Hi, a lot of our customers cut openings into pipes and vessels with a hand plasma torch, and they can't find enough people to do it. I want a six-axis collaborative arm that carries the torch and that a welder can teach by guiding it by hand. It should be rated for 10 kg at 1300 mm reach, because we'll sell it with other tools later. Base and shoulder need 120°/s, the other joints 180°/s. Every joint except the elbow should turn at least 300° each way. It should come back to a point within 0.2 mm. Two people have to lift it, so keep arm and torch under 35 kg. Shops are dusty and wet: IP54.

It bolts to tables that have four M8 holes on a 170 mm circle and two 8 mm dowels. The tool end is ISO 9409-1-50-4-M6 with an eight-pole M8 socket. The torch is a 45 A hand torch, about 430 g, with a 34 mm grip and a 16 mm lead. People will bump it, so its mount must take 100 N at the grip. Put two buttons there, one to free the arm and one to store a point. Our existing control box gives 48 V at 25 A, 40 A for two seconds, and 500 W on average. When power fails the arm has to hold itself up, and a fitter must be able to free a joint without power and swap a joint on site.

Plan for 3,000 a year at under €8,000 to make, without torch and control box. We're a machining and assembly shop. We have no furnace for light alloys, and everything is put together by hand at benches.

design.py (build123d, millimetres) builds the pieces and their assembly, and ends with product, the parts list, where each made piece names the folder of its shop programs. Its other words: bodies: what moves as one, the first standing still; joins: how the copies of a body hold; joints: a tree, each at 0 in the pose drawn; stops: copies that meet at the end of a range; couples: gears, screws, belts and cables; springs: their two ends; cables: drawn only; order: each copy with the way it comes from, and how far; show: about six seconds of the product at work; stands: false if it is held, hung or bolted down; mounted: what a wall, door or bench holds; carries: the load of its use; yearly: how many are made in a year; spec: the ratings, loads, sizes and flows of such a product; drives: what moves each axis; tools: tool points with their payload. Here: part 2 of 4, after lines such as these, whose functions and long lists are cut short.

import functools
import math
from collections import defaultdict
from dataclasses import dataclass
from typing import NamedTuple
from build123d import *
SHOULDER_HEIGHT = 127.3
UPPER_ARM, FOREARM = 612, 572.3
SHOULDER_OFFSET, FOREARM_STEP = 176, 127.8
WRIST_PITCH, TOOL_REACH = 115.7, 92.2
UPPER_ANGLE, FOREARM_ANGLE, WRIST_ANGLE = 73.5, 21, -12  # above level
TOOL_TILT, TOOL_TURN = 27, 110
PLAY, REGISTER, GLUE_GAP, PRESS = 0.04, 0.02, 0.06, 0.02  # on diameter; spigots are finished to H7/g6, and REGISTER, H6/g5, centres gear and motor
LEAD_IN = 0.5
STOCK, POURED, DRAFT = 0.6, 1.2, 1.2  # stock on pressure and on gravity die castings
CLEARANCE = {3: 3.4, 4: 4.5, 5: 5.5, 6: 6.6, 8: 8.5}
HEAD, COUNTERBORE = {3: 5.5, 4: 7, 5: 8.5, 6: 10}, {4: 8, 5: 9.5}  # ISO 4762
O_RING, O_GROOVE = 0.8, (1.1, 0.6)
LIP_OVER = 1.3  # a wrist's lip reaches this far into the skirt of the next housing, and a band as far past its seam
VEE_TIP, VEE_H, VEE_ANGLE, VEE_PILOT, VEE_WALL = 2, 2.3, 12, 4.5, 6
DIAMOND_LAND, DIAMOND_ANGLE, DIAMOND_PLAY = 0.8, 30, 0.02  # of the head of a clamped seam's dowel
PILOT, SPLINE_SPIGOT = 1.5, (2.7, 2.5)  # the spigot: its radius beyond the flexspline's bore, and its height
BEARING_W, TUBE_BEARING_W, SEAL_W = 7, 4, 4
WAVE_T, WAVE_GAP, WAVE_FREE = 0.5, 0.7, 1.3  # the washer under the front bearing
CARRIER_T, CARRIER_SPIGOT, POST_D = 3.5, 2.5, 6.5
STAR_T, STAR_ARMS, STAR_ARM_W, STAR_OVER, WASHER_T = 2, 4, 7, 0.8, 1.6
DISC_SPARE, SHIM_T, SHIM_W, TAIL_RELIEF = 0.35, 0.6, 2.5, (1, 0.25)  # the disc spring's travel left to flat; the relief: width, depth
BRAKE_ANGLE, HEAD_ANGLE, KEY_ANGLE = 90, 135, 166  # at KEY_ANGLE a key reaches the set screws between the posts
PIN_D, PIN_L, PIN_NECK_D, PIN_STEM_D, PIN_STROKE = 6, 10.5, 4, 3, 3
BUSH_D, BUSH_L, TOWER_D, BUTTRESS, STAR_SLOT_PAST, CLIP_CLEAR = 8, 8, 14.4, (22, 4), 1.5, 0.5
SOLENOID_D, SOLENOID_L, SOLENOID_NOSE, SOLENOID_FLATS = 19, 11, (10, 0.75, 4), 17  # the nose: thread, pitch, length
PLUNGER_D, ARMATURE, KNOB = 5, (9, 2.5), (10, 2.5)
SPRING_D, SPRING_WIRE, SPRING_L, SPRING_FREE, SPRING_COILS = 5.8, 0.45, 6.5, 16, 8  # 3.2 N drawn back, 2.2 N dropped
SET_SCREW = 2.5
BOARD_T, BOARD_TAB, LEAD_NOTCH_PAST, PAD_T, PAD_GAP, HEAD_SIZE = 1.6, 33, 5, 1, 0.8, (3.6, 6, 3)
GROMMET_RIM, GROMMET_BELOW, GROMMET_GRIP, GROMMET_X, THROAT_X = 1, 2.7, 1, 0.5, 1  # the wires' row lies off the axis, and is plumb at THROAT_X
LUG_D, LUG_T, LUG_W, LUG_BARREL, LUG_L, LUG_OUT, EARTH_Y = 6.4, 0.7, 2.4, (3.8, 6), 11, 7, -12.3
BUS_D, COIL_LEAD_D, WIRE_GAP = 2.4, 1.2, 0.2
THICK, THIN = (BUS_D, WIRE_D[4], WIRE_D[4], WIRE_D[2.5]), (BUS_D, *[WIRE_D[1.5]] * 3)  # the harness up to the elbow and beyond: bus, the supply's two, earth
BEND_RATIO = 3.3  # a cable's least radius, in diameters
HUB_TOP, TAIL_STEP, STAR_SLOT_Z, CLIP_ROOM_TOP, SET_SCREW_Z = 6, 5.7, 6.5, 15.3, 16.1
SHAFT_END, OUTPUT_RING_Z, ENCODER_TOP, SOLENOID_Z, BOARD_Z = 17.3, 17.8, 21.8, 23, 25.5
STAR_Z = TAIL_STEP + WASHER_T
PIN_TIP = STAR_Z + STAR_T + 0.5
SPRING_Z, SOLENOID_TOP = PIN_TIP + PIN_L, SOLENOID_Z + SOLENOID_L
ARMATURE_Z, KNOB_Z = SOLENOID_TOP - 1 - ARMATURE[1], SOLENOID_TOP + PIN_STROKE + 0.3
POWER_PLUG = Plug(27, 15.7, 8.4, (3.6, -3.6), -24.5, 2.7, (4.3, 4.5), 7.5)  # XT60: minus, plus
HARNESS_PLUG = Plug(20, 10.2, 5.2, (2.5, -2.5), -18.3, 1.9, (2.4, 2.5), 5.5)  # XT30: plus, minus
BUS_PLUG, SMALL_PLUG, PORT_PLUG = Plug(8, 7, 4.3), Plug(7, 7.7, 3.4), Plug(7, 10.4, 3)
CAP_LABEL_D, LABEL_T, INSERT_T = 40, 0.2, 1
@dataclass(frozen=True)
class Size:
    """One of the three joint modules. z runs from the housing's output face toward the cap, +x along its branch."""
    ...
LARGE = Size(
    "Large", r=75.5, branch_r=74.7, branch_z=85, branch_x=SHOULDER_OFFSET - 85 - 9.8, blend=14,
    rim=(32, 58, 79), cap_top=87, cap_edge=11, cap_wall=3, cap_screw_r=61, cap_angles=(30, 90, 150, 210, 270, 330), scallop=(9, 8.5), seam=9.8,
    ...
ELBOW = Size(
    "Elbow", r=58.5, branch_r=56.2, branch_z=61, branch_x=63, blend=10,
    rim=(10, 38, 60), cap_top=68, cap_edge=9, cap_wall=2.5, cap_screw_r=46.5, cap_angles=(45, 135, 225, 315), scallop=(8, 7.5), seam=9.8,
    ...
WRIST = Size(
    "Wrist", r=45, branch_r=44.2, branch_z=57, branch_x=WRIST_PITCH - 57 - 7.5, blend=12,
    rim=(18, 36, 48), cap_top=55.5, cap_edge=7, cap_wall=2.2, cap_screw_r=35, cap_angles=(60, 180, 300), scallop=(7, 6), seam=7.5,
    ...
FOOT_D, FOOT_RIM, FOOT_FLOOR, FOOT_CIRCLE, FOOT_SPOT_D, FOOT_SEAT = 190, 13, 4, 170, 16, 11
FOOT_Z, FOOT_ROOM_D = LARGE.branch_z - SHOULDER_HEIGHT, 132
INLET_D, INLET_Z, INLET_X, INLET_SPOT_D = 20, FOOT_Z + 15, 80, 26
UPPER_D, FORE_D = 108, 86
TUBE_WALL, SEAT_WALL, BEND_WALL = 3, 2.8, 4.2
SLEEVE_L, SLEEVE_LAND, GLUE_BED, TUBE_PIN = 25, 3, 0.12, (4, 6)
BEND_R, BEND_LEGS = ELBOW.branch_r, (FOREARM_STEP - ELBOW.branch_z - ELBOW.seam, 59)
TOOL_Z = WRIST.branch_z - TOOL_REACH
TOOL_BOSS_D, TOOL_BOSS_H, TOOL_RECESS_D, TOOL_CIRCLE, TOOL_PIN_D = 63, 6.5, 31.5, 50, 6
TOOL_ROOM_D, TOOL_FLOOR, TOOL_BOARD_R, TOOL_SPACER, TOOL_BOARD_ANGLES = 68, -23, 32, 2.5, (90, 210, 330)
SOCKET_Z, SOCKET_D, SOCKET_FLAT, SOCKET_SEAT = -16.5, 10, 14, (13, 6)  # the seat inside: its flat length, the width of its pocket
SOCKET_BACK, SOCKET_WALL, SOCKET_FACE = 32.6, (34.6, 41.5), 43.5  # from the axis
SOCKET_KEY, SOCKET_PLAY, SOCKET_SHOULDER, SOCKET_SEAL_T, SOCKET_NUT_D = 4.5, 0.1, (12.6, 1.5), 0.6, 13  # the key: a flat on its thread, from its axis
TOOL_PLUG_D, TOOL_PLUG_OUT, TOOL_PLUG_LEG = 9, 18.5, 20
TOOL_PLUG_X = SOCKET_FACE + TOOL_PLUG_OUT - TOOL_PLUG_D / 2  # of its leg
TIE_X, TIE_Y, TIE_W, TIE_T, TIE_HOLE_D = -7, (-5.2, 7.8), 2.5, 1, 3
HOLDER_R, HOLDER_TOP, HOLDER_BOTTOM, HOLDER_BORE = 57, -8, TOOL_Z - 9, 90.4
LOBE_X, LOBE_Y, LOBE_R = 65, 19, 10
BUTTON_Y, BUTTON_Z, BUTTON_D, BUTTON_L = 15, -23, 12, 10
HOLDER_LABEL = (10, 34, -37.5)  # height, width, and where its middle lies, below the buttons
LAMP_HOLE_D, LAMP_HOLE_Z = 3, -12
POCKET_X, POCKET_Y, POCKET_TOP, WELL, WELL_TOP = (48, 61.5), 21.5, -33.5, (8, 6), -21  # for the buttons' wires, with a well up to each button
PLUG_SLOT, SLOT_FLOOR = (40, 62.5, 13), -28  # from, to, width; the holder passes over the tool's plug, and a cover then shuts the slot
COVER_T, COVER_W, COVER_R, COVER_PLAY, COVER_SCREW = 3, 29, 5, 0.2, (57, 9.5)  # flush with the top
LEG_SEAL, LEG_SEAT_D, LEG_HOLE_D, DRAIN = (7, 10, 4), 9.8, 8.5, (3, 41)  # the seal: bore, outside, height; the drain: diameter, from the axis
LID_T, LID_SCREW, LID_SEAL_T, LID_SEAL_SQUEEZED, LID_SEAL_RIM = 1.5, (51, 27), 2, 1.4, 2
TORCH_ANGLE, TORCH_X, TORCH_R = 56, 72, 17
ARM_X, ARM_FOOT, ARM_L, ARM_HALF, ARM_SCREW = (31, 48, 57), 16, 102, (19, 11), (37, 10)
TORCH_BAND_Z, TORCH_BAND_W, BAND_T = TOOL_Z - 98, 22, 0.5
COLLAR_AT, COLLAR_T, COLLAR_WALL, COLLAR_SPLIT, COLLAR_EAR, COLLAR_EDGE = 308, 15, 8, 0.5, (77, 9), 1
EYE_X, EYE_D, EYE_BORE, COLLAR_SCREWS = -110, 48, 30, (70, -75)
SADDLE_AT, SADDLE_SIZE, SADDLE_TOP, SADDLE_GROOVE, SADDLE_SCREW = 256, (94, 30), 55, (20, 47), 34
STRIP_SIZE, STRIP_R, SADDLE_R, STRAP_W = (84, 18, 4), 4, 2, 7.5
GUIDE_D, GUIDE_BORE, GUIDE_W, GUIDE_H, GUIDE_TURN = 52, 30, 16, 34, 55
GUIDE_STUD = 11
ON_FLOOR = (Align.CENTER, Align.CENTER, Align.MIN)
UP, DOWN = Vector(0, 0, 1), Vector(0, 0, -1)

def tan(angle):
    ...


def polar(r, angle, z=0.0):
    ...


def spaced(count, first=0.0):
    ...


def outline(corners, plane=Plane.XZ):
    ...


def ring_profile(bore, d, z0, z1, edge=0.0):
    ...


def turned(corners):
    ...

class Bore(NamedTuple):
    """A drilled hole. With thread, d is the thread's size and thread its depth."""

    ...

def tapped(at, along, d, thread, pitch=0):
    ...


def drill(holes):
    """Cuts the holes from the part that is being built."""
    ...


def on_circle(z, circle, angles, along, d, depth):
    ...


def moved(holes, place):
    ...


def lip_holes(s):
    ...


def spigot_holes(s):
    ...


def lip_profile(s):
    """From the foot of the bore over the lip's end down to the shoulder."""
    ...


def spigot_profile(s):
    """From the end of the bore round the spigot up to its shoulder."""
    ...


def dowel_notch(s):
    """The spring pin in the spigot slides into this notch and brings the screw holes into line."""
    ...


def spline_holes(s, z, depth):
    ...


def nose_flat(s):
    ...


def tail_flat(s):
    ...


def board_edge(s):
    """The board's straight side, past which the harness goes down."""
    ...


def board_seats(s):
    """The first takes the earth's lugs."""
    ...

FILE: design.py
def star_outline(s):
    hub = s.washer_d / 2 + 0.3
    with BuildSketch() as star:
        Circle(hub)
        with PolarLocations(s.pin_r / 2, STAR_ARMS, BRAKE_ANGLE + 180 / STAR_ARMS):
            Rectangle(s.pin_r + 4, STAR_ARM_W)
        Circle(s.pin_r + STAR_OVER, mode=Mode.INTERSECT)
        fillet([v for v in star.vertices() if abs(math.hypot(v.X, v.Y) - hub) < 0.01 and abs(v.Y) > 0.01], 4)
        fillet([v for v in star.vertices() if math.hypot(v.X, v.Y) > s.pin_r], 0.5)
        Circle(s.tail_d / 2 + 0.1, mode=Mode.SUBTRACT)
    return star.sketch


def make_brake_star(s):
    with BuildPart() as star:
        extrude(star_outline(s), STAR_T)
    return star.part


PIN_GROUND_D = PIN_D - PLAY


def pin_profile(grind=0.0):
    """The body runs in the bush. The stem passes loosely through the plunger, so that no side load reaches the solenoid, and takes the knob."""
    body, neck, stem, top = PIN_GROUND_D / 2 + grind, PIN_NECK_D / 2, PIN_STEM_D / 2, KNOB_Z + KNOB[1]
    return [(0, PIN_TIP), (body, PIN_TIP, 0.2 + grind), (body, SPRING_Z), (neck, SPRING_Z), (neck, ARMATURE_Z), (stem, ARMATURE_Z), (stem, top, 0.3), (0, top)]


def make_brake_pin():
    return turned(pin_profile())


def make_brake_spring():
    return turned(ring_profile(SPRING_D - 2 * SPRING_WIRE, SPRING_D, 0, SPRING_L))


def wires(plug):
    return THICK if plug is POWER_PLUG else THIN


def bus_beside(plug, place, back):
    """The bus's plug stands to the left of the supply's, and further back."""
    return place * Pos(-back, plug.width / 2 + 6.4 - 1.5 * (plug is POWER_PLUG), 0)


def plug_places(s):
    """On the board: each connector and its mouth, looking along +x of its place. Before each mouth there is room for the plug's cups,
    for its travel, and for its wires to bend: 26 for the large plugs, 17 for the small ones."""
    (tube, branch, motor), (heading, u, v, back) = s.plugs, s.outlet
    to_tube, to_branch = Pos(THROAT_X - BEND_RATIO * wires(tube)[1] - tube.cup[1], 0, BOARD_T), Rot(0, 0, heading) * Pos(u, v, BOARD_T)
    return {"tube": (tube, to_tube), "tube bus": (BUS_PLUG, bus_beside(tube, to_tube, 6)),
            "branch": (branch, to_branch), "branch bus": (BUS_PLUG, bus_beside(branch, to_branch, back)),
            "brake": (SMALL_PLUG, Pos(-SOLENOID_D / 2 - 7.5, s.pin_r + 0.5, BOARD_T) * Rot(0, 0, 90)),
            "motor": (motor, Pos(s.lead[0] + BEND_RATIO * s.lead_d + motor.cup[1], s.lead[1], BOARD_T) * Rot(0, 0, 180))}


def board_outline(s):
    """With holes for the harness's plugs and the solenoid, and notches for the motor's wires and the cap's posts."""
    with BuildSketch() as board:
        Circle(s.board_r)
        Rectangle(board_edge(s), BOARD_TAB, align=(Align.MIN, Align.CENTER))
        split(bisect_by=Plane.YZ.offset(board_edge(s)), keep=Keep.BOTTOM)
        Circle(s.board_hole_d / 2, mode=Mode.SUBTRACT)
        with Locations(polar(s.pin_r, BRAKE_ANGLE)):
            Circle(SOLENOID_D / 2 + 0.6, mode=Mode.SUBTRACT)
        with Locations(*(polar(s.cap_screw_r, a) for a in s.cap_angles)):
            Circle(POST_D / 2 + 1, mode=Mode.SUBTRACT)
        with Locations((s.lead[0] + LEAD_NOTCH_PAST, s.lead[1])):
            RectangleRounded(s.board_r, s.lead_w + 3, 2, align=(Align.MAX, Align.CENTER), mode=Mode.SUBTRACT)
    return board.sketch


def pin_holes(plugs):
    return [Bore((place * Pos(plug.pin_x, y)).position, DOWN, plug.pin_d, BOARD_T + 0.5) for plug, place in plugs for y in plug.ways]


def make_drive_board(s):
    with BuildPart() as board:
        extrude(board_outline(s), BOARD_T)
        with Locations(*((p.X, p.Y) for p in board_seats(s))):
            Hole(1.6)
        drill(pin_holes(plug_places(s).values()))
    return board.part


def head_places(s):
    """Under the board, over the motor's ring and over the output's ring."""
    return [Rot(0, 0, HEAD_ANGLE) * Pos(r, 0, 0) for r in (s.encoder_r - 1.6, output_ring_r(s) - 1.7)]


# ---- Bought pieces inside a joint. Gears and motors are of standard frame sizes, with lengths and brims to order
# Teeth, rollers, balls and windings are left out, and the elliptical cam is drawn round, as one with its bearing
def race_split(s):
    """Radius of the roller track, and half its width."""
    inner, outer = s.flange_screws[3] / 2 + s.flange_screws[1] / 2, s.gear_screws[3] / 2 - CLEARANCE[s.gear_screws[1]] / 2
    return (inner + outer) / 2, 0.3 * (outer - inner)


def race_track(s, gap):
    (r, half), z = race_split(s), s.race_z + (s.race_t - 2.5) / 2
    return [(r - half + gap, z - 2 * half), (r + half + gap, z), (r - half + gap, z + 2 * half)]


def brim_holes(s):
    count, d, _, circle, first = s.gear_screws
    return on_circle(s.floor_z, circle, spaced(count, first), DOWN, CLEARANCE[d], s.race_t + 1)


def race_threads(s):
    count, d, length, circle = s.flange_screws
    return [tapped(polar(circle / 2, a, s.race_z - 0.5), UP, d, length - s.flange_z + s.head_z - s.spline_t + 1.5) for a in spaced(count, 180 / count)]


def o_ring_groove(bore, z, into):
    """In a face at z, whose metal lies above (+1) or below (-1)."""
    width, depth = O_GROOVE
    return outline(ring_profile(bore + O_RING - width, bore + O_RING + width, *sorted((z, z + into * depth))))


def make_o_ring(bore):
    with BuildPart() as ring:
        Torus((bore + O_RING) / 2, O_RING / 2)
    return ring.part


def make_outer_race(s):
    track, top, r = race_track(s, 0.02), s.floor_z - 2.5, (s.gear_d - REGISTER) / 2
    with BuildPart() as race:
        revolve(outline([(track[0][0], s.race_z), *track, (track[0][0], top), (r, top, LEAD_IN), (r, s.race_z, 0.3)]), Axis.Z)
        revolve(o_ring_groove(s.o_rings[0], top, -1), Axis.Z, mode=Mode.SUBTRACT)
        drill(brim_holes(s))
    return race.part


def make_inner_race(s):
    """Its ground bore centres the circular spline."""
    track, low, top, bore = race_track(s, -0.02), s.race_z - 0.5, s.floor_z - 3, s.cup_d / 2 + SPLINE_SPIGOT[0]
    with BuildPart() as race:
        revolve(outline([(track[0][0], low), *track, (track[0][0], top), (bore, top), (bore, low, 0.3)]), Axis.Z)
        drill(race_threads(s))
    return race.part


def make_flexspline(s):
    """Hat type; the teeth aren't drawn."""
    r, teeth, z, brim, rim = s.cup_d / 2, s.flange_z + s.spline_t, s.floor_z, race_split(s)[0], (s.gear_d - REGISTER) / 2
    with BuildPart() as hat:
        revolve(outline([(r, s.wave_z), (r + 1.1, s.wave_z), (r + 1.1, teeth), (r + 0.6, teeth + 1), (r + 0.6, z - 1.6), (brim, z - 1.6), (brim, z - 2.5),
                         (rim, z - 2.5), (rim, z, LEAD_IN), (brim, z), (brim, z - 1), (r, z - 1)]), Axis.Z)
        revolve(o_ring_groove(s.o_rings[0], z, -1), Axis.Z, mode=Mode.SUBTRACT)
        drill(brim_holes(s))
    return hat.part


def make_circular_spline(s):
    """Its spigot stands in the inner race with 0.01 of play, and its rim centres the output flange."""
    bore, r, low, top = s.cup_d / 2 + 1.15, s.spline_d / 2, s.flange_z, s.flange_z + s.spline_t
    spigot, end = s.cup_d / 2 + SPLINE_SPIGOT[0] - REGISTER / 4, top + SPLINE_SPIGOT[1]
    with BuildPart() as spline:
        revolve(outline([(bore, low, LEAD_IN), (r, low, LEAD_IN), (r, top, LEAD_IN), (spigot, top), (spigot, end, 0.3), (bore + 0.3, end), (bore, top)]), Axis.Z)
        for z, into in ((low, 1), (top, -1)):
            revolve(o_ring_groove(s.o_rings[1], z, into), Axis.Z, mode=Mode.SUBTRACT)
        drill(spline_holes(s, top, s.spline_t + 1))
    return spline.part


def puller_holes(s):
    return [tapped(polar((s.nose_d + s.cup_d) / 4, a, s.wave_z), UP, 3, 4) for a in (90, 270)]


def make_wave_generator(s):
    """The cam with its thin ball bearing floats on its hub in an Oldham coupling. A flat in the hub takes the motor's torque, and two threads a puller."""
    bore, hub, r, top = s.nose_d / 2, s.nose_d / 2 + 3.5, s.cup_d / 2 - 0.03, s.flange_z + s.spline_t
    with BuildPart() as cam:
        revolve(outline([(bore, s.wave_z, 0.3), (r, s.wave_z, 0.3), (r, top, LEAD_IN), (hub, top), (hub, s.wave_top, LEAD_IN), (bore, s.wave_top, LEAD_IN)]), Axis.Z)
        with Locations((nose_flat(s) + 0.02, 0, s.wave_z + SEAL_W)):
            Box(1.5, 11, s.wave_top - s.wave_z - SEAL_W - 1.5, align=(Align.MIN, Align.CENTER, Align.MIN))
        drill(puller_holes(s))
    return cam.part


def make_stator(s):
    r, bore, top = s.stator_r - GLUE_GAP / 2, s.stator[1] / 2, s.stack_z + s.stator[2]
    low = s.stack_z - s.stator[3]
    return turned([(bore, s.stack_z), (bore + 1.5, s.stack_z), (bore + 1.5, low, 1), (r - 2.6, low, 1), (r - 2.6, s.stack_z), (r, s.stack_z, 0.4), (r, top),
                   (r - 1.8, top), (r - 1.8, s.stator_top, 1), (bore + 1.5, s.stator_top, 1), (bore + 1.5, top), (bore, top)])


def make_rotor(s):
    return turned(ring_profile(s.rotor_seat_d, s.stator[1] - 1, s.stack_z - 1, s.stack_z + s.stator[2] + 1, LEAD_IN))


def ball_track(s, gap):
    """Where the two rings meet; the balls count with the inner ring."""
    r, z = s.bearing[1] / 2 + 1.9 + gap, BEARING_W / 2
    return [(r, 0), (r, z - 2), (r + 2, z - 1), (r + 2, z + 1), (r, z + 2), (r, BEARING_W)]


def make_bearing_inner(s):
    return turned([(s.bearing[1] / 2, 0, 0.3), *ball_track(s, 0), (s.bearing[1] / 2, BEARING_W, 0.3)])


def make_bearing_outer(s):
    return turned([(s.bearing[2] / 2, 0, 0.3), *ball_track(s, 0.05), (s.bearing[2] / 2, BEARING_W, 0.3)])


def thin_track(s, gap):
    r, z = s.tube_d / 2 + 0.8 + gap, TUBE_BEARING_W / 2
    return [(r, 0), (r, z - 1.2), (r + 1.2, z - 0.5), (r + 1.2, z + 0.5), (r, z + 1.2), (r, TUBE_BEARING_W)]


def make_tube_bearing_inner(s):
    return turned([(s.tube_d / 2, 0, 0.2), *thin_track(s, 0), (s.tube_d / 2, TUBE_BEARING_W, 0.2)])


def make_tube_bearing_outer(s):
    return turned([(s.tube_bearing[1] / 2, 0, 0.2), *thin_track(s, 0.05), (s.tube_bearing[1] / 2, TUBE_BEARING_W, 0.2)])


def make_lip_seal(shaft, d, width=SEAL_W):
    r, lip = d / 2 + 0.05, shaft / 2 - 0.15
    return turned([(r, 0, 0.3), (r, width, 0.3), (lip + 0.8, width), (lip, 1.2), (lip, 0.6), (lip + 1, 0.3), (lip + 1.2, width - 1.4), (r - 1, width - 1.4), (r - 1, 0)])


def make_friction_washer(s):
    """Steel, lined on the star's side; the shaft's flats keep it from turning."""
    with BuildPart() as washer:
        with BuildSketch():
            Circle(s.tail_d / 2)
            Rectangle(2 * tail_flat(s) + PLAY, s.washer_d, mode=Mode.INTERSECT)
        bore = extrude(amount=WASHER_T, mode=Mode.PRIVATE)
        Cylinder(s.washer_d / 2, WASHER_T, align=ON_FLOOR)
        add(bore, mode=Mode.SUBTRACT)
    return washer.part


def make_disc_spring(s):
    # It is squeezed until DISC_SPARE is left, but drawn as fitted and only 0.15 into the washer that it presses
    (d, t, _, _), high = s.disc, s.shim_z
    r0, r1, low = s.tail_d / 2 + 0.15, d / 2, STAR_Z + STAR_T + WASHER_T - 0.15
    return turned([(r0, high), (r0, high - t), (r1 - 0.3, low), (r1, low), (r1, low + t), (r0 + 0.3, high)])


def make_brake_shim(s):
    """Picked for each joint, from 0.3 to 0.9 thick: it takes up the stack's tolerance of 0.25 either way, and sets the slip torque."""
    return turned(ring_profile(s.tail_d, s.tail_d + 2 * SHIM_W, 0, SHIM_T))


def make_wave_washer(s):
    """Under the front bearing's outer ring, it holds the spindle against the carrier's ledge, which also takes the gear's thrust when driving.
    Braking, the spindle moves 0.2 at most, and away from solenoid and read heads. Drawn at its free height."""
    waves = s.wave[0]
    middle, swing = (WAVE_GAP - WAVE_T) / 2, (WAVE_FREE - WAVE_T) / 2
    rims = [Edge.make_spline([polar(s.bearing[2] / 2 - inward, a, middle + swing * math.cos(math.radians(waves * a))) for a in spaced(4 * waves)],
                             periodic=True, parameters=list(range(4 * waves + 1))) for inward in (0.25, 2.25)]
    with BuildPart() as washer:
        add(Solid.extrude(Face.make_surface_from_curves(*rims), UP * WAVE_T))
    return washer.part


def row(sizes):
    """The harness lies flat: bus, the supply's two, earth. The place of each across the row."""
    bus, wire, _, earth = sizes
    inner, beside = (wire + WIRE_GAP) / 2, wire + 1.5 * WIRE_GAP
    return beside + bus / 2, inner, -inner, -beside - earth / 2


def make_grommet(s):
    """Split, and pressed into the board round the threaded harness. It grips the wires, so that their twist doesn't reach the plugs."""
    r, sizes, low, top = s.board_hole_d / 2, wires(s.plugs[0]), -GROMMET_BELOW, BOARD_T + GROMMET_RIM
    span = sizes[3] - 2 * row(sizes)[3]
    with BuildPart() as grommet:
        revolve(outline([(0, low), (r + 0.2, low, 0.8), (r + 0.2, BOARD_T), (r + 1, BOARD_T), (r + 1, top, 0.3), (0, top)]), Axis.Z)
        with BuildSketch(Plane((GROMMET_X, 0, low + GROMMET_GRIP))):
            SlotOverall(span + WIRE_GAP, sizes[1] + 1, rotation=90)
        with BuildSketch(Plane.XY.offset(top)):
            SlotOverall(2 * r, 2 * r - 0.5, rotation=90)
        loft(mode=Mode.SUBTRACT)
        with BuildSketch(Plane((GROMMET_X, 0, low))):
            for d, y in zip(sizes, row(sizes)):
                with Locations((0, y)):
                    Circle(d / 2)
            Rectangle(BUS_D / 2, 2 * row(sizes)[0])
            Rectangle(2 * r, 0.3, align=(Align.MIN, Align.CENTER))
        extrude(amount=top - low, mode=Mode.SUBTRACT)
    return grommet.part


def make_circlip(s):
    """DIN 471: widest at its back, with two lugs for the pliers."""
    groove, t, lug, back, hole, _ = s.clip
    r, wide = groove / 2, hole + 2.5
    with BuildPart() as clip:
        with BuildSketch():
            with Locations((-back / 4, 0)):
                Circle(r + 0.75 * back)
            Rectangle(r + lug, 2 * wide + hole, align=(Align.MIN, Align.CENTER))
            Circle(r + lug, mode=Mode.INTERSECT)
            Circle(r, mode=Mode.SUBTRACT)
            Rectangle(2 * r, hole, align=(Align.MIN, Align.CENTER), mode=Mode.SUBTRACT)
            with Locations(*((r + lug / 2 - 0.3, side * (hole + wide) / 2) for side in (1, -1))):
                Circle(hole / 2, mode=Mode.SUBTRACT)
        extrude(amount=t)
    return clip.part


def output_ring_r(s):
    return tail_flat(s) - 0.2


def set_screw_holes(s):
    """Through the hubs of the motor's ring and the output's ring: from the outside to the bore."""
    return [Bore(Vector(outside, 0, z), Vector(-1, 0, 0), SET_SCREW, outside - bore + 1, outside - bore + 0.5) for outside, bore, z in (
        (s.encoder_r, s.tail_d / 2, SET_SCREW_Z), (output_ring_r(s), s.tube_d / 2 - 0.5, (OUTPUT_RING_Z + ENCODER_TOP) / 2))]


def make_motor_encoder_ring(s):
    """It stands on the circlip, and like the brake's parts it passes over the output's ring."""
    with BuildPart() as ring:
        revolve(outline(ring_profile(s.tail_d, 2 * s.encoder_r, s.clip_z + s.clip[1], ENCODER_TOP, 0.3)), Axis.Z)
        drill(set_screw_holes(s)[:1])
    return ring.part


def make_output_encoder_ring(s):
    with BuildPart() as ring:
        revolve(outline(ring_profile(s.tube_d - 1, 2 * output_ring_r(s), OUTPUT_RING_Z, ENCODER_TOP, 0.1)), Axis.Z)
        drill(set_screw_holes(s)[1:])
    return ring.part


def make_encoder_head():
    with BuildPart() as head:
        Box(*HEAD_SIZE, align=(Align.CENTER, Align.CENTER, Align.MAX))
    return head.part


def make_solenoid():
    """It screws into the carrier's tower through the board, and its hollow nose seats the spring."""
    (d, _, length), r, seat = SOLENOID_NOSE, SOLENOID_D / 2, SPRING_Z + SPRING_L
    pocket, neck, room, guide = SPRING_D / 2 + 0.3, PIN_NECK_D / 2 + 0.3, ARMATURE[0] / 2 + 0.05, PLUNGER_D / 2 + 0.03
    floor, roof = ARMATURE_Z - PIN_STROKE - 0.2, ARMATURE_Z + ARMATURE[1]
    with BuildPart() as solenoid:
        revolve(outline([(pocket, SOLENOID_Z - length), (d / 2, SOLENOID_Z - length, LEAD_IN), (d / 2, SOLENOID_Z), (r, SOLENOID_Z, 0.3), (r, SOLENOID_TOP, 0.3),
                         (guide, SOLENOID_TOP), (guide, roof), (room, roof), (room, floor), (neck, floor), (neck, seat), (pocket, seat)]), Axis.Z)
        with Locations((0, 0, SOLENOID_TOP - 3)), PolarLocations(SOLENOID_FLATS / 2, 2):
            Box(3, SOLENOID_D, 4, align=(Align.MIN, Align.CENTER, Align.MIN), mode=Mode.SUBTRACT)
    return solenoid.part


def make_plunger():
    bore, (d, t) = PIN_STEM_D / 2 + 0.15, ARMATURE
    return turned([(bore, ARMATURE_Z), (d / 2, ARMATURE_Z), (d / 2, ARMATURE_Z + t), (PLUNGER_D / 2, ARMATURE_Z + t), (PLUNGER_D / 2, KNOB_Z), (bore, KNOB_Z)])


def make_release_knob():
    """With the cap off, lifting it frees the joint without power."""
    return turned(ring_profile(PIN_STEM_D, KNOB[0], 0, KNOB[1], 0.3))


def make_pin_bush():
    return turned(ring_profile(PIN_D, BUSH_D + PLAY, 0, BUSH_L, 0.2))


def make_side_plug(plug):
    # Only the header is soldered, and the plug pulls out of it; the two are drawn as one
    length, width, height = plug[:3]
    with BuildPart() as pair:
        with Locations((-length, 0, 0)):
            Box(0.7 * length, width, height, align=(Align.MIN, Align.CENTER, Align.MIN))
        with Locations((0, 0, height / 2)):
            Box(0.4 * length, width - 0.6, height - 0.6, align=(Align.MAX, Align.CENTER, Align.CENTER))
        for y in plug.ways:
            with Locations(Plane((0, y, height / 2), z_dir=(1, 0, 0))):
                Cylinder(plug.cup[0] / 2, plug.cup[1], align=ON_FLOOR)
    return pair.part


def make_earth_lug(bent):
    """A crimped ring lug; the bent one reaches over the board's edge and points down."""
    d, length = LUG_BARREL
    barrel = Plane((LUG_OUT, 0, -1.5), z_dir=DOWN) if bent else Plane((LUG_L - length, 0, d / 2), z_dir=(1, 0, 0))
    tongue = LUG_OUT - LUG_W / 2 - 0.3 if bent else LUG_L - length + 1
    with BuildPart() as lug:
        with BuildSketch():
            Circle(LUG_D / 2)
            Rectangle(tongue, LUG_W, align=(Align.MIN, Align.CENTER))
            Circle(1.6, mode=Mode.SUBTRACT)
        extrude(amount=LUG_T)
        if bent:
            with Locations((tongue, 0, 0)):
                Box(LUG_T, LUG_W, 3, align=(Align.MAX, Align.CENTER, Align.MAX))
        with Locations(barrel):
            Cylinder(d / 2, length, align=ON_FLOOR)
    return lug.part


# ---- Foot, tubes, bend and tool flange
FOOT_BOLTS, FOOT_DOWELS = spaced(4, 45), (90, 270)
FOOT_ROOM_Z = FOOT_Z + FOOT_FLOOR, -LARGE.seam - VEE_WALL
FOOT_PROFILE = [(0, FOOT_ROOM_Z[0]), (LARGE.spigot_d / 2, FOOT_ROOM_Z[0]), *lip_profile(LARGE)[1:], (LARGE.r - 0.3, -LARGE.seam, 0.3),
                (LARGE.r - 0.3, -LARGE.seam - 1.5), (80, -LARGE.seam - 3, 0, 3), (92, FOOT_Z + FOOT_RIM), (FOOT_D / 2, FOOT_Z + FOOT_RIM, 1), (FOOT_D / 2, FOOT_Z, 0.5), (0, FOOT_Z)]
FOOT_BOLT_HOLES = on_circle(FOOT_Z + FOOT_SEAT, FOOT_CIRCLE, FOOT_BOLTS, DOWN, CLEARANCE[8], FOOT_SEAT + 0.5)
FOOT_DOWEL_HOLES = [Bore(polar(FOOT_CIRCLE / 2, a, FOOT_Z), UP, 8, 9, reamed=True) for a in FOOT_DOWELS]
INLET_HOLE = tapped(Vector(INLET_X, 0, INLET_Z), Vector(-1, 0, 0), INLET_D, 18, pitch=1.5)


def make_foot():
    with BuildPart() as foot:
        revolve(outline(FOOT_PROFILE), Axis.Z)
        revolve(outline(ring_profile(0, FOOT_ROOM_D, *FOOT_ROOM_Z)), Axis.Z, mode=Mode.SUBTRACT)
        with Locations(*(h.at for h in FOOT_BOLT_HOLES)):
            Cylinder(FOOT_SPOT_D / 2, 30, align=ON_FLOOR, mode=Mode.SUBTRACT)
        with Locations(Plane(INLET_HOLE.at, z_dir=(1, 0, 0))):
            Cylinder(INLET_SPOT_D / 2, 20, align=ON_FLOOR, mode=Mode.SUBTRACT)
        drill([*FOOT_BOLT_HOLES, *FOOT_DOWEL_HOLES, INLET_HOLE, *lip_holes(LARGE)])
    return foot.part


def make_inlet():
    return turned([(0, -13), (INLET_D / 2, -13, 0.8), (INLET_D / 2, 0), (12.5, 0), (12.5, 4, 0.5), (11.5, 4), (11.5, 22, 1), (9.5, 22), (9.5, 10), (0, 10)])


def sleeve_r(end):
    return end.tube_d / 2 - SEAT_WALL - GLUE_GAP / 2


def tube_end_profile(end):
    """The spigot of a seam, a flared collar, and a sleeve that is bonded into the tube."""
    s, r, top = end.size, end.tube_d / 2, LIP_OVER + end.flare
    sleeve, collar = sleeve_r(end), s.branch_r - 0.3
    band_seat = [(s.lip_r, 0, 0.3), (s.lip_r, LIP_OVER)] if s.vee else []
    flare = [(collar, LIP_OVER + 2, 0, 0.6), (r, top - 2.5, 0, 3)] if end.flare > 5 else [(collar, LIP_OVER + 1)]
    return [*spigot_profile(s), *band_seat, (collar, LIP_OVER, 0.3), *flare, (r, top), (sleeve, top), (sleeve, top + SLEEVE_L, LEAD_IN), (sleeve - 3, top + SLEEVE_L, LEAD_IN),
            (sleeve - 3, top - 6 if end.flare > 5 else top + 5), (s.spigot_bore / 2, -1)]


def glue_bed(end):
    """Between the two lands that centre the sleeve in the tube: diameter, from, to."""
    top = LIP_OVER + end.flare
    return 2 * (sleeve_r(end) - GLUE_BED), top + SLEEVE_LAND, top + SLEEVE_L - SLEEVE_LAND


def cross_pin_hole(d, angle, z):
    """Its pin clocks the end to the tube, backs up the glue, and carries the earth across it."""
    return Bore(polar(d / 2, angle, z), polar(-1, angle), TUBE_PIN[0], TUBE_PIN[1] + 1.5, reamed=True)


def sleeve_pin_hole(end):
    return cross_pin_hole(end.tube_d, end.pin_angle, LIP_OVER + end.flare + SLEEVE_L / 2)


def make_tube_end(end):
    with BuildPart() as piece:
        revolve(outline(tube_end_profile(end)), Axis.Z)
        d, z0, z1 = glue_bed(end)
        revolve(outline(ring_profile(d, d + 2, z0, z1)), Axis.Z, mode=Mode.SUBTRACT)
        drill([*spigot_holes(end.size), sleeve_pin_hole(end)])
    return piece.part


def tube_profile(d, length):
    bore, seat, deep = d / 2 - TUBE_WALL, d / 2 - SEAT_WALL, SLEEVE_L + 1
    return [(bore, deep + 0.5), (seat, deep), (seat, 0, LEAD_IN), (d / 2, 0), (d / 2, length), (seat, length, LEAD_IN), (seat, length - deep), (bore, length - deep - 0.5)]


def tube_holes(d, length):
    return [cross_pin_hole(d, 180, z) for z in (SLEEVE_L / 2, length - SLEEVE_L / 2)]


def make_tube(d, length):
    with BuildPart() as tube:
        revolve(outline(tube_profile(d, length)), Axis.Z)
        drill(tube_holes(d, length))
    return tube.part


BEND_CENTRE = Vector(0, 0, -ELBOW.seam - BEND_LEGS[0])
BEND_SEAMS = (Location(), Location(Plane(BEND_CENTRE + Vector(BEND_LEGS[1] + ELBOW.seam, 0, 0), x_dir=(0, 0, 1), z_dir=(1, 0, 0))))


def bend_body(r, ends):
    """Two legs that meet in a ball and a mitre; ends: the profile of each from the axis to the radius r."""
    mitre = Plane(BEND_CENTRE, z_dir=(-1, 0, 1))
    with BuildPart() as body:
        for seam, leg, keep in zip(BEND_SEAMS, BEND_LEGS, (Keep.TOP, Keep.BOTTOM)):
            z = -ELBOW.seam - leg
            with BuildPart(mode=Mode.PRIVATE) as capsule:
                with BuildSketch(Plane.XZ):
                    with BuildLine():
                        Polyline((0, z - r), *ends, (r, z))
                        RadiusArc((r, z), (0, z - r), r)
                    make_face()
                revolve(axis=Axis.Z)
            add(split(seam * capsule.part, bisect_by=mitre, keep=keep, mode=Mode.PRIVATE))
    return body.part


def bend_skin():
    lip, shoulder, end = ELBOW.cast_lip_r, -ELBOW.seam + POURED, ELBOW.lip_top + POURED
    return bend_body(BEND_R, [(0, end + 1.5), (lip, end), (lip, shoulder + 0.8), (BEND_R, shoulder - 0.3)])


def bend_core(prints=20):
    neck, back = ELBOW.spigot_d / 2 - POURED, -ELBOW.seam - 2
    return bend_body(BEND_R - BEND_WALL, [(0, prints), (neck, prints), (neck, back), (BEND_R - BEND_WALL - 4, back - 4), (BEND_R - BEND_WALL, back - 8)])

def bend_lip_cut():
    s, floor = ELBOW, -ELBOW.seam - 4
    return turned([(0, floor), (s.spigot_d / 2, floor), *lip_profile(s)[1:], (BEND_R + 0.5, -s.seam), (BEND_R + 0.5, 5), (0, 5)])


BEND_HOLES = [h for seam in BEND_SEAMS for h in moved(lip_holes(ELBOW), seam)]


def make_bend():
    with BuildPart() as bend:
        add(bend_skin())
        add(bend_core(), mode=Mode.SUBTRACT)
        add([seam * bend_lip_cut() for seam in BEND_SEAMS], mode=Mode.SUBTRACT)
        drill(BEND_HOLES)
    return bend.part


TOOL_PROFILE = [(0, TOOL_FLOOR), (TOOL_ROOM_D / 2, TOOL_FLOOR), (TOOL_ROOM_D / 2, WRIST.spigot_end - 1, LEAD_IN), *lip_profile(WRIST), (WRIST.r - 0.3, -WRIST.seam, 0.3),
                (WRIST.r - 0.3, TOOL_Z + TOOL_BOSS_H, 2), (TOOL_BOSS_D / 2, TOOL_Z + TOOL_BOSS_H), (TOOL_BOSS_D / 2, TOOL_Z, LEAD_IN),
                (TOOL_RECESS_D / 2, TOOL_Z, LEAD_IN), (TOOL_RECESS_D / 2, TOOL_Z + TOOL_BOSS_H), (0, TOOL_Z + TOOL_BOSS_H)]
TOOL_FACE_HOLES = [*(Bore(polar(TOOL_CIRCLE / 2, a, TOOL_Z), UP, 6, 10.1, 8.5) for a in spaced(4, 45)), Bore(polar(TOOL_CIRCLE / 2, 0, TOOL_Z), UP, TOOL_PIN_D, 7.5, reamed=True)]
TOOL_BOARD_HOLES = [tapped(polar(TOOL_CIRCLE / 2, a, TOOL_FLOOR), DOWN, 3, 7) for a in TOOL_BOARD_ANGLES]
SOCKET_PLANE = Plane((SOCKET_WALL[1], 0, SOCKET_Z), x_dir=(0, 1, 0), z_dir=(1, 0, 0))


def socket_hole():
    """A D-hole. Its flat clocks the socket's key within 1.5 degrees, so that the plug's leg points at the tool."""
    with BuildSketch() as hole:
        Circle((SOCKET_D + SOCKET_PLAY) / 2)
        with Locations((0, -SOCKET_KEY - SOCKET_PLAY / 2)):
            Rectangle(SOCKET_D, SOCKET_D, align=(Align.CENTER, Align.MAX), mode=Mode.SUBTRACT)
    return hole.sketch


def make_tool_flange():
    with BuildPart() as flange:
        revolve(outline(TOOL_PROFILE), Axis.Z)
        add(dowel_notch(WRIST), mode=Mode.SUBTRACT)
        with Locations(SOCKET_PLANE.origin):
            Box(5, WRIST.r, SOCKET_FLAT, align=(Align.MIN, Align.CENTER, Align.CENTER), mode=Mode.SUBTRACT)
        with BuildSketch(Plane((SOCKET_WALL[0] - SOCKET_SEAT[1] / 2, 0, TOOL_FLOOR))):
            SlotCenterToCenter(*SOCKET_SEAT, rotation=90)
        extrude(amount=-TOOL_FLOOR, mode=Mode.SUBTRACT)
        extrude(SOCKET_PLANE * socket_hole(), SOCKET_BACK - SOCKET_WALL[1], mode=Mode.SUBTRACT)
        drill([*TOOL_FACE_HOLES, *TOOL_BOARD_HOLES, *lip_holes(WRIST)])
    return flange.part


def tool_board_outline():
    with BuildSketch() as board:
        Circle(TOOL_BOARD_R)
    return board.sketch


def make_tool_board():
    with BuildPart() as board:
        extrude(tool_board_outline(), BOARD_T)
        with Locations(*(polar(TOOL_CIRCLE / 2, a) for a in TOOL_BOARD_ANGLES)):
            Hole(1.6)
        with Locations(*((TIE_X, y) for y in TIE_Y)):
            Hole(TIE_HOLE_D / 2)
        drill(pin_holes(TOOL_PLUGS.values()))
    return board.part


TOOL_PLUGS = {"tube": (HARNESS_PLUG, Pos(TIE_X - TIE_W / 2 - HARNESS_PLUG.cup[1], 0, BOARD_T)), "tube bus": (BUS_PLUG, Pos(TIE_X - 10.5, 12.5, BOARD_T) * Rot(0, 0, -60)),
              "socket": (PORT_PLUG, Pos(24, 0, BOARD_T))}


def make_cable_tie():
    """Through the tool board and round the wires, so that their twist doesn't reach the plugs."""
    loop = [(TIE_Y[0] + TIE_T / 2, 0), (TIE_Y[1] - TIE_T / 2, 0), (TIE_Y[1] - TIE_T / 2, BOARD_T + 3.8, 0, 1.2), (TIE_Y[0] + TIE_T / 2, BOARD_T + 3.8, 0, 1.2)]
    with BuildPart() as tie:
        inside = outline(loop, Plane.YZ)
        extrude(offset(inside, TIE_T, mode=Mode.PRIVATE) - inside, TIE_W / 2, both=True)
    return tie.part


def make_spacer():
    return turned(ring_profile(3.2, 6, 0, TOOL_SPACER))


SOCKET_SHANK = SOCKET_FACE - SOCKET_BACK - SOCKET_SHOULDER[1]


def make_tool_socket():
    """IEC 61076-2-104, M8, eight poles. It is put in from behind, and its nut draws its shoulder onto a seal."""
    back, shoulder, r = SOCKET_BACK - SOCKET_FACE, SOCKET_SHOULDER[0] / 2, SOCKET_D / 2
    with BuildPart() as socket:
        revolve(outline([(0, back), (shoulder, back), (shoulder, -SOCKET_SHANK), (r, -SOCKET_SHANK), (r, 0, 0.3), (4, 0), (4, -7), (0, -7)]), Axis.Z)
        with Locations((SOCKET_KEY, 0, -SOCKET_SHANK)):
            Box(1, SOCKET_D, SOCKET_SHANK, align=(Align.MIN, Align.CENTER, Align.MIN), mode=Mode.SUBTRACT)
    return socket.part


def make_socket_seal():
    return turned(ring_profile(SOCKET_D, SOCKET_SHOULDER[0], -SOCKET_SEAL_T, 0))


def make_socket_nut():
    with BuildPart() as nut:
        revolve(outline(ring_profile(SOCKET_D, SOCKET_NUT_D, SOCKET_WALL[1] - SOCKET_FACE, 0, 0.2)), Axis.Z)
        Box(1.2, SOCKET_NUT_D, 1.2, mode=Mode.SUBTRACT)
    return nut.part


def make_tool_plug():
    """A right-angle plug: its screw collar, then the body, whose leg points toward the tool."""
    r = TOOL_PLUG_D / 2
    with BuildPart() as plug:
        revolve(outline([(0, -5), (4, -5, 0.5), (4, 0), (5, 0), (5, 7, 0.5), (r, 7), (r, TOOL_PLUG_OUT, 0, 2), (0, TOOL_PLUG_OUT)]), Axis.Z)
        with Locations(Plane((0, 0, TOOL_PLUG_OUT - r), z_dir=(1, 0, 0))):
            Cone(r - 0.2, r - 1, TOOL_PLUG_LEG, align=ON_FLOOR)
    return plug.part


# ---- Torch holder, torch and lead holders
TORCH = Rot(0, 0, TORCH_ANGLE)
HOLDER_SPIGOT_H = 4
ARM_SCREWS = [(TORCH * Pos(ARM_SCREW[0], side * ARM_SCREW[1], TOOL_Z)).position for side in (1, -1)]
LID_SCREWS = [Vector(LID_SCREW[0], side * LID_SCREW[1], HOLDER_BOTTOM) for side in (1, -1)]
HOLDER_FLOOR = TOOL_Z - HOLDER_BOTTOM
HOLDER_HOLES = [*on_circle(HOLDER_BOTTOM, TOOL_CIRCLE, spaced(4, 45), UP, CLEARANCE[6], HOLDER_FLOOR + 0.5),
                *(Bore(p - UP * HOLDER_FLOOR, UP, CLEARANCE[5], HOLDER_FLOOR + 0.5) for p in ARM_SCREWS),
                *(tapped(p, UP, 3, 7.5) for p in LID_SCREWS), Bore(Vector(-DRAIN[1], 0, HOLDER_BOTTOM), UP, DRAIN[0], HOLDER_FLOOR + 0.5)]
COVER_HOLES = [Bore(Vector(COVER_SCREW[0], side * COVER_SCREW[1], HOLDER_TOP), DOWN, CLEARANCE[3], COVER_T + 0.5, sink=6.9) for side in (1, -1)]
COVER_THREADS = [tapped(h.at + DOWN * COVER_T, DOWN, 3, 5.9) for h in COVER_HOLES]
LEG_HOLE = Bore(Vector(TOOL_PLUG_X, 0, SLOT_FLOOR - LEG_SEAL[2]), DOWN, LEG_HOLE_D, SLOT_FLOOR - LEG_SEAL[2] - POCKET_TOP + 0.5)
WELLS = [(POCKET_X[0] + WELL[1] / 2, side * BUTTON_Y) for side in (1, -1)]
HOLDER_DOWEL_HOLE = Bore(polar(TOOL_CIRCLE / 2, 0, TOOL_Z), DOWN, TOOL_PIN_D, 6.6, reamed=True)  # blind, so that the dowel is captive
BUTTON_HOLES = [tapped(Vector(LOBE_X, side * BUTTON_Y, BUTTON_Z), Vector(-1, 0, 0), BUTTON_D, BUTTON_L + 1.2, pitch=0.75) for side in (1, -1)]
LAMP_HOLE = Bore(Vector(LOBE_X, -BUTTON_Y, LAMP_HOLE_Z), Vector(-1, 0, 0), LAMP_HOLE_D, 2)
SLOT = [(x, side * PLUG_SLOT[2] / 2, 0, 5.5) for x, side in zip(PLUG_SLOT[:2] + PLUG_SLOT[1::-1], (-1, -1, 1, 1))]
LID = [(37, -9, 0, 3), (47, -31.5, 0, 3), (54, -31.5, 0, 3), (64, -22, 0, 3), (64, 22, 0, 3), (54, 31.5, 0, 3), (47, 31.5, 0, 3), (37, 9, 0, 3)]


def pocket(rim=0.0):
    """With rim, the rebate round it that takes the lid's seal."""
    near, far, y = POCKET_X[0] - rim, POCKET_X[1] + rim, POCKET_Y + rim
    return [(x, side * y, 0, 5.5 + rim) for x, side in ((near, -1), (far, -1), (far, 1), (near, 1))]


def cover_seat(play=0.0):
    near, far, y = PLUG_SLOT[0] - COVER_R, PLUG_SLOT[1] - play, COVER_W / 2 + COVER_PLAY - play
    return [(x, side * y, 0, COVER_R + COVER_PLAY - play) for x, side in ((near, -1), (far, -1), (far, 1), (near, 1))]


def holder_outline():
    with BuildSketch() as shape:
        Circle(HOLDER_R, align=None)
        corner = Vector(LOBE_X - LOBE_R, LOBE_Y)
        turn = math.degrees(math.atan2(corner.Y, corner.X) + math.acos((HOLDER_R - LOBE_R) / corner.length))
        touch = polar(HOLDER_R, turn)
        y = touch.Y - (LOBE_X - touch.X) / tan(turn)
        add(outline([(touch.X, -touch.Y), (LOBE_X, -y, 0, LOBE_R), (LOBE_X, y, 0, LOBE_R), (touch.X, touch.Y)], Plane.XY))
    return shape.sketch


def make_torch_holder():
    """A cup round the tool flange, with two buttons in its lobe: one frees the arm for guiding by hand, one stores a point.
    Their wires lie in a pocket of their own, which is sealed round the plug's leg and under the lid."""
    with BuildPart() as holder:
        extrude(Pos(0, 0, HOLDER_BOTTOM) * holder_outline(), HOLDER_TOP - HOLDER_BOTTOM)
        chamfer(holder.faces().sort_by(Axis.Z)[-1].edges(), 1)
        spigot = (TOOL_RECESS_D - PLAY) / 2
        revolve(outline([(0, TOOL_Z + HOLDER_SPIGOT_H), (spigot, TOOL_Z + HOLDER_SPIGOT_H, LEAD_IN), (spigot, TOOL_Z), (HOLDER_BORE / 2, TOOL_Z),
                         (HOLDER_BORE / 2, HOLDER_TOP - LEAD_IN), (HOLDER_BORE / 2 + LEAD_IN, HOLDER_TOP), (0, HOLDER_TOP)]), Axis.Z, mode=Mode.SUBTRACT)
        for corners, top in ((pocket(), POCKET_TOP), (pocket(LID_SEAL_RIM), HOLDER_BOTTOM + LID_SEAL_SQUEEZED)):
            extrude(outline(corners, Plane.XY.offset(HOLDER_BOTTOM)), top - HOLDER_BOTTOM, dir=UP, mode=Mode.SUBTRACT)
        with BuildSketch(Plane.XY.offset(POCKET_TOP)), Locations(*WELLS):
            SlotOverall(*WELL, rotation=90)
        extrude(amount=WELL_TOP - POCKET_TOP, mode=Mode.SUBTRACT)
        for corners, floor in ((SLOT, SLOT_FLOOR), (cover_seat(), HOLDER_TOP - COVER_T)):
            extrude(outline(corners, Plane.XY.offset(floor)), HOLDER_TOP - floor, dir=UP, mode=Mode.SUBTRACT)
        with Locations(LEG_HOLE.at):
            Cylinder(LEG_SEAT_D / 2, LEG_SEAL[2], align=ON_FLOOR, mode=Mode.SUBTRACT)
        drill([*HOLDER_HOLES, HOLDER_DOWEL_HOLE, *BUTTON_HOLES, LAMP_HOLE, *COVER_THREADS, LEG_HOLE])
    return holder.part


def cover_outline():
    with BuildSketch() as cover:
        add(outline(cover_seat(COVER_PLAY), Plane.XY))
        Circle(HOLDER_BORE / 2, mode=Mode.SUBTRACT)
        fillet(cover.vertices().sort_by(Axis.X)[:2], 1)
    return cover.sketch


def make_holder_cover():
    with BuildPart() as cover:
        extrude(cover_outline(), COVER_T, dir=UP)
        drill(moved(COVER_HOLES, Pos(0, 0, COVER_T - HOLDER_TOP)))
    return cover.part


def make_leg_seal():
    return turned(ring_profile(*LEG_SEAL[:2], 0, LEG_SEAL[2], 0.3))


LID_SEAL = pocket(LID_SEAL_RIM - 0.2)


def make_lid_seal():
    with BuildPart() as seal:
        extrude(outline(LID_SEAL, Plane.XY), LID_SEAL_T, dir=UP)
    return seal.part


def make_holder_lid():
    with BuildPart() as lid:
        extrude(outline(LID, Plane.XY), LID_T, dir=UP)
        with Locations(*((p.X, p.Y) for p in LID_SCREWS)):
            Hole(CLEARANCE[3] / 2)
    return lid.part


def make_button():
    return turned([(0, -BUTTON_L), (BUTTON_D / 2, -BUTTON_L, 0.5), (BUTTON_D / 2, 0), (7.5, 0), (7.5, 2, 0.8), (5, 2), (5, 4.5, 0, 2), (0, 4.5)])


def make_holder_label():
    """Warns to keep hands from under the torch, which drops a little before the brakes catch."""
    with BuildPart() as label:
        with BuildSketch():
            RectangleRounded(*HOLDER_LABEL[:2], 1.5)
        extrude(amount=LABEL_T)
    return label.part


ARM_OUTLINE = [(-ARM_HALF[0], 0), (-ARM_HALF[0], -ARM_FOOT - 4, 0, 10), (-ARM_HALF[1], -55, 0, 20), (-ARM_HALF[1], -ARM_L, 0, 3),
               (ARM_HALF[1], -ARM_L, 0, 3), (ARM_HALF[1], -55, 0, 20), (ARM_HALF[0], -ARM_FOOT - 4, 0, 10), (ARM_HALF[0], 0)]
ARM_HOLES = [tapped(Vector(ARM_SCREW[0], side * ARM_SCREW[1], 0), DOWN, 5, 12.2) for side in (1, -1)]
ARM_ROOT_R = 3


def make_torch_arm():
    with BuildPart() as arm:
        extrude(outline(ARM_OUTLINE, Plane.YZ.offset(ARM_X[0])), ARM_X[2] - ARM_X[0], dir=(1, 0, 0))
        extrude(outline([(0, -ARM_FOOT), (ARM_X[1], -ARM_FOOT, 0, ARM_ROOT_R), (ARM_X[1], -ARM_L - 1), (0, -ARM_L - 1)]), ARM_HALF[0] + 1, both=True, mode=Mode.SUBTRACT)
        drill(ARM_HOLES)
    return arm.part


TORCH_HEAD = Plane((TORCH_X - 2, -17, TOOL_Z - 185), z_dir=(-50, -24, -30))
TORCH_NECK = (((TORCH_X, 0, TOOL_Z - 113), TORCH_R - 1), ((TORCH_X, -6, TOOL_Z - 140), 15), ((TORCH_X - 1, -14, TOOL_Z - 165), 14.5), (TORCH_HEAD.origin, 13.5))
TORCH_SEAM = (-70, 1.2)  # where the neck's two shells meet: angle, width
SLEEVE_PATH = [(TORCH_X, 0, TOOL_Z - 50), (TORCH_X + 1, 2, TOOL_Z - 9), (TORCH_X + 1, -12, TOOL_Z + 31)]


def make_torch():
    """A bought hand torch with its head bent by about 60 degrees; the back of its grip is flat."""
    # Trigger, guard and the torch's inside are left off
    with BuildPart() as torch:
        add(Pos(TORCH_X, 0, TOOL_Z) * turned([(0, -40), (12, -40, 1), (14, -52), (20, -62, 0, 12), (20, -78, 0, 12), (TORCH_R, -85), (TORCH_R, -113), (0, -113)]))
        for centre, r in TORCH_NECK:
            with BuildSketch(Plane(centre)):
                Circle(r)
                with PolarLocations(r, 2, TORCH_SEAM[0]):
                    Circle(TORCH_SEAM[1] / 2, mode=Mode.SUBTRACT)
        loft()
        add(TORCH_HEAD * turned([(0, -17), (15.5, -17, 0, 10), (15.5, 22, 2), (12.5, 22), (12.5, 40), (0, 40)]))
        with Locations((ARM_X[2], 0, HOLDER_BOTTOM)):
            Box(10, 50, ARM_L + 2, align=(Align.MAX, Align.CENTER, Align.MAX), mode=Mode.SUBTRACT)
        path = Edge.make_three_point_arc(*SLEEVE_PATH)
        sweep(Plane(path @ 0, z_dir=path % 0) * Face(Wire.make_circle(9)), path)
        with Locations(*(Plane(path @ (k / 20), z_dir=path % (k / 20)) for k in range(4, 20))):
            Cylinder(10.2, 2.2)
    return torch.part


def make_nozzle():
    return turned([(0, 40), (11, 40), (11, 47), (4, 58, 0.5), (0.6, 58), (0.6, 54), (0, 54)])


def strap(circle, corners, width):
    """A band round a circle (x, radius) and two corners, along z."""
    with BuildSketch() as inside:
        with Locations((circle[0], 0)):
            Circle(circle[1])
        Polygon(corners[0], corners[1], (circle[0], 0), align=None)
        make_hull()
    with BuildPart() as band:
        extrude(offset(inside.sketch, BAND_T, mode=Mode.PRIVATE) - inside.sketch, width / 2, both=True)
    return band.part


def make_torch_band():
    with BuildPart() as band:
        add(strap((TORCH_X, TORCH_R), [(ARM_X[1], ARM_HALF[1]), (ARM_X[1], -ARM_HALF[1])], TORCH_BAND_W))
        lock = Pos(TORCH_X, 0, 0) * Rot(0, 0, -50) * Pos(TORCH_R + 0.1, 0, 0)
        with Locations(lock):
            Box(5, 7, TORCH_BAND_W - 3, align=(Align.MIN, Align.CENTER, Align.CENTER))
        with Locations(*(lock * Pos(2.8, 0, z) * Rot(90, 0, 0) for z in (-5.5, 5.5))):
            Cylinder(2, 14)
    return band.part


def make_strap():
    with BuildPart() as band:
        add(strap((0, FORE_D / 2), [(SADDLE_GROOVE[1], -SADDLE_SIZE[1] / 2), (SADDLE_GROOVE[1], SADDLE_SIZE[1] / 2)], STRAP_W))
        with Locations(Rot(0, 0, -100) * Pos(FORE_D / 2 + 0.1, 0, 0)):
            Box(8, 16, STRAP_W + 1, align=(Align.MIN, Align.CENTER, Align.CENTER))
    return band.part


def collar_outline():
    with BuildSketch() as half:
        Circle(UPPER_D / 2 + COLLAR_WALL)
        with Locations((EYE_X, 0)):
            Circle(EYE_D / 2)
        with Locations((EYE_X, 0)):
            Rectangle(COLLAR_EAR[0] - EYE_X, 2 * COLLAR_EAR[1], align=(Align.MIN, Align.CENTER))
        fillet([v for v in half.vertices() if abs(abs(v.Y) - COLLAR_EAR[1]) < 0.01], 3.5)
        Circle(UPPER_D / 2, mode=Mode.SUBTRACT)
        with Locations((EYE_X, 0)):
            Circle(EYE_BORE / 2, mode=Mode.SUBTRACT)
        with Locations((0, COLLAR_SPLIT)):
            Rectangle(400, 200, align=(Align.CENTER, Align.MAX), mode=Mode.SUBTRACT)
    return half.sketch


COLLAR_HOLES = [Bore(Vector(x, COLLAR_EAR[1], 0), Vector(0, -1, 0), CLEARANCE[5], COLLAR_EAR[1]) for x in COLLAR_SCREWS]
COLLAR_THREADS = [tapped(h.at, h.along, 5, COLLAR_EAR[1] + 1.5) for h in COLLAR_HOLES]


def make_collar_half(holes):
    with BuildPart() as half:
        extrude(collar_outline(), COLLAR_T / 2, both=True)
        chamfer([e for face in half.faces().filter_by(Plane.XY) for e in face.edges()], COLLAR_EDGE)
        drill(holes)
    return half.part


SADDLE_LOW = FORE_D / 2 - 2
SADDLE_HOLES = [tapped(Vector(x, 0, SADDLE_TOP), DOWN, 6, SADDLE_TOP - FORE_D / 2 + 2) for x in (-SADDLE_SCREW, SADDLE_SCREW)]


def make_saddle():
    """x runs along the forearm, z up from its axis."""
    with BuildPart() as saddle:
        with BuildSketch(Plane.XY.offset(SADDLE_LOW)):
            RectangleRounded(*SADDLE_SIZE, SADDLE_R)
        extrude(amount=SADDLE_TOP - SADDLE_LOW)
        Cylinder(FORE_D / 2, SADDLE_SIZE[0] + 2, rotation=(0, 90, 0), mode=Mode.SUBTRACT)
        with Locations((0, 0, SADDLE_GROOVE[1])):
            Box(SADDLE_GROOVE[0], SADDLE_SIZE[1] + 2, 20, align=ON_FLOOR, mode=Mode.SUBTRACT)
        drill(SADDLE_HOLES)
    return saddle.part


STRIP_HOLES = [(x, 0) for x in (-SADDLE_SCREW, 0, SADDLE_SCREW)]


def make_strip():
    with BuildPart() as strip:
        with BuildSketch():
            RectangleRounded(*STRIP_SIZE[:2], STRIP_R)
            with Locations(*STRIP_HOLES):
                Circle(CLEARANCE[6] / 2, mode=Mode.SUBTRACT)
        extrude(amount=STRIP_SIZE[2])
    return strip.part


def make_lead_ring():
    with BuildPart() as ring:
        add(turned([(0, -GUIDE_STUD), (3, -GUIDE_STUD, 0.5), (3, 0), (9, 0), (9, 4, 1), (6.5, 4), (6.5, GUIDE_H - GUIDE_D / 2 + 4), (0, GUIDE_H - GUIDE_D / 2 + 4)]))
        hoop = [(r, z, 0, 4) for r, z, _ in ring_profile(GUIDE_BORE, GUIDE_D, -GUIDE_W / 2, GUIDE_W / 2)]
        add(Pos(0, 0, GUIDE_H) * Rot(0, 90, 0) * turned(hoop))
    return ring.part


# ---- Standard parts
@functools.cache
def make_screw(standard, d, length):
    shank = [(0, -length), (d / 2, -length, 0.1 * d)]
    top, head = {"ISO4762": (d, [(d / 2, 0), (HEAD[d] / 2, 0), (HEAD[d] / 2, d, 0.1 * d)]),
                 "ISO7380": (0.55 * d, [(d / 2, 0), (0.95 * d, 0), (0.95 * d, 0.1 * d), (0.7 * d, 0.42 * d), (0.42 * d, 0.55 * d)]),
                 "ISO10642": (0, [(d / 2, -0.62 * d), (1.12 * d, 0)])}[standard]
    with BuildPart() as screw:
        revolve(outline([*shank, *head, (0, top)]), Axis.Z)
        with BuildSketch(Plane.XY.offset(top)):
            RegularPolygon((0.4 if standard == "ISO4762" else 0.32) * d, 6, major_radius=False)
        extrude(amount=-0.42 * d, mode=Mode.SUBTRACT)
    return screw.part


def make_set_screw(length):
    with BuildPart() as screw:
        revolve(outline([(0, -length), (SET_SCREW / 2, -length, 0.3), (SET_SCREW / 2, 0), (0, 0)]), Axis.Z)
        with BuildSketch():
            RegularPolygon(0.65, 6, major_radius=False)
        extrude(amount=-1.2, mode=Mode.SUBTRACT)
    return screw.part


def make_dowel(d, length):
    return turned([(0, 0), (d / 2, 0, 0.3), (d / 2, length, 0.3), (0, length)])


def make_seam_dowel(s):
    """A diamond pin: its shank is pressed in up to the shoulder, and the blind hole round its head keeps it there. The head's two lands
    clock the seam along y, and leave it 0.04 or more each way along x, toward the axis, so that the spigot alone centres it."""
    d, shank_d, length, _ = s.dowel
    r, shank = (d - DIAMOND_PLAY) / 2, (shank_d + PRESS) / 2
    tip = r + DIAMOND_LAND / 2 / tan(DIAMOND_ANGLE)
    with BuildPart() as pin:
        revolve(outline([(0, -length), (r, -length, LEAD_IN), (r, 0), (shank, 0), (shank, length, LEAD_IN), (0, length)]), Axis.Z)
        with BuildSketch():
            Circle(d)
            Polygon((tip * tan(DIAMOND_ANGLE), 0), (0, tip), (-tip * tan(DIAMOND_ANGLE), 0), (0, -tip), align=None, mode=Mode.SUBTRACT)
        extrude(amount=-length, mode=Mode.SUBTRACT)
    return pin.part


def make_spring_pin(d, length):
    with BuildPart() as pin:
        revolve(outline([(0.3 * d, 0), (d / 2 + PRESS, 0, 0.1 * d), (d / 2 + PRESS, length, 0.1 * d), (0.3 * d, length)]), Axis.Z)
        Box(d, 0.3, length, align=(Align.MIN, Align.CENTER, Align.MIN), mode=Mode.SUBTRACT)
    return pin.part


def make_lock_nut():
    with BuildPart() as nut:
        revolve(outline([(3, 0), (5, 0), (5.8, 0.6), (5.8, 4.6), (5, 5.2), (4.7, 5.2), (4.7, 7, 0.7), (3, 7)]), Axis.Z)
        with BuildSketch():
            RegularPolygon(5, 6, major_radius=False)
        extrude(amount=7, mode=Mode.INTERSECT)
    return nut.part


# ---- Where the joints stand
def heading(angle):
    return Vector(math.cos(math.radians(angle)), 0, math.sin(math.radians(angle)))


def frame(origin, z, x):
    return Location(Plane(origin, x_dir=x, z_dir=z))


def point(place, x=0.0, y=0.0, z=0.0):
    return (place * Pos(x, y, z)).position


def way(place, x=0.0, y=0.0, z=0.0):
    return (point(place, x, y, z) - place.position).normalized()


BACK = Vector(0, 1, 0)
ALONG_UPPER, ALONG_FORE, ALONG_WRIST = heading(UPPER_ANGLE), heading(FOREARM_ANGLE), heading(WRIST_ANGLE)
ALONG_TOOL = heading(WRIST_ANGLE - 90).rotate(Axis((0, 0, 0), ALONG_WRIST), TOOL_TILT)
AT_BASE = UP * SHOULDER_HEIGHT
AT_SHOULDER = AT_BASE - BACK * SHOULDER_OFFSET
AT_ELBOW = AT_SHOULDER + ALONG_UPPER * UPPER_ARM
AT_BEND = AT_ELBOW + BACK * FOREARM_STEP
AT_WRIST_1 = AT_BEND + ALONG_FORE * FOREARM
AT_WRIST_2 = AT_WRIST_1 - BACK * WRIST_PITCH
AT_WRIST_3 = AT_WRIST_2 + ALONG_WRIST * WRIST_PITCH


class Module(NamedTuple):
    joint: str
    size: Size
    place: Location  # of the housing
    seam: Location  # of the output, which is clocked to the lip that it stands in
    housed: str
    output: str


def module(joint, s, centre, to_cap, to_branch, to_dowel, housed, output):
    face = centre - to_cap * s.branch_z
    return Module(joint, s, frame(face, to_cap, to_branch), frame(face, to_cap, to_dowel), housed, output)
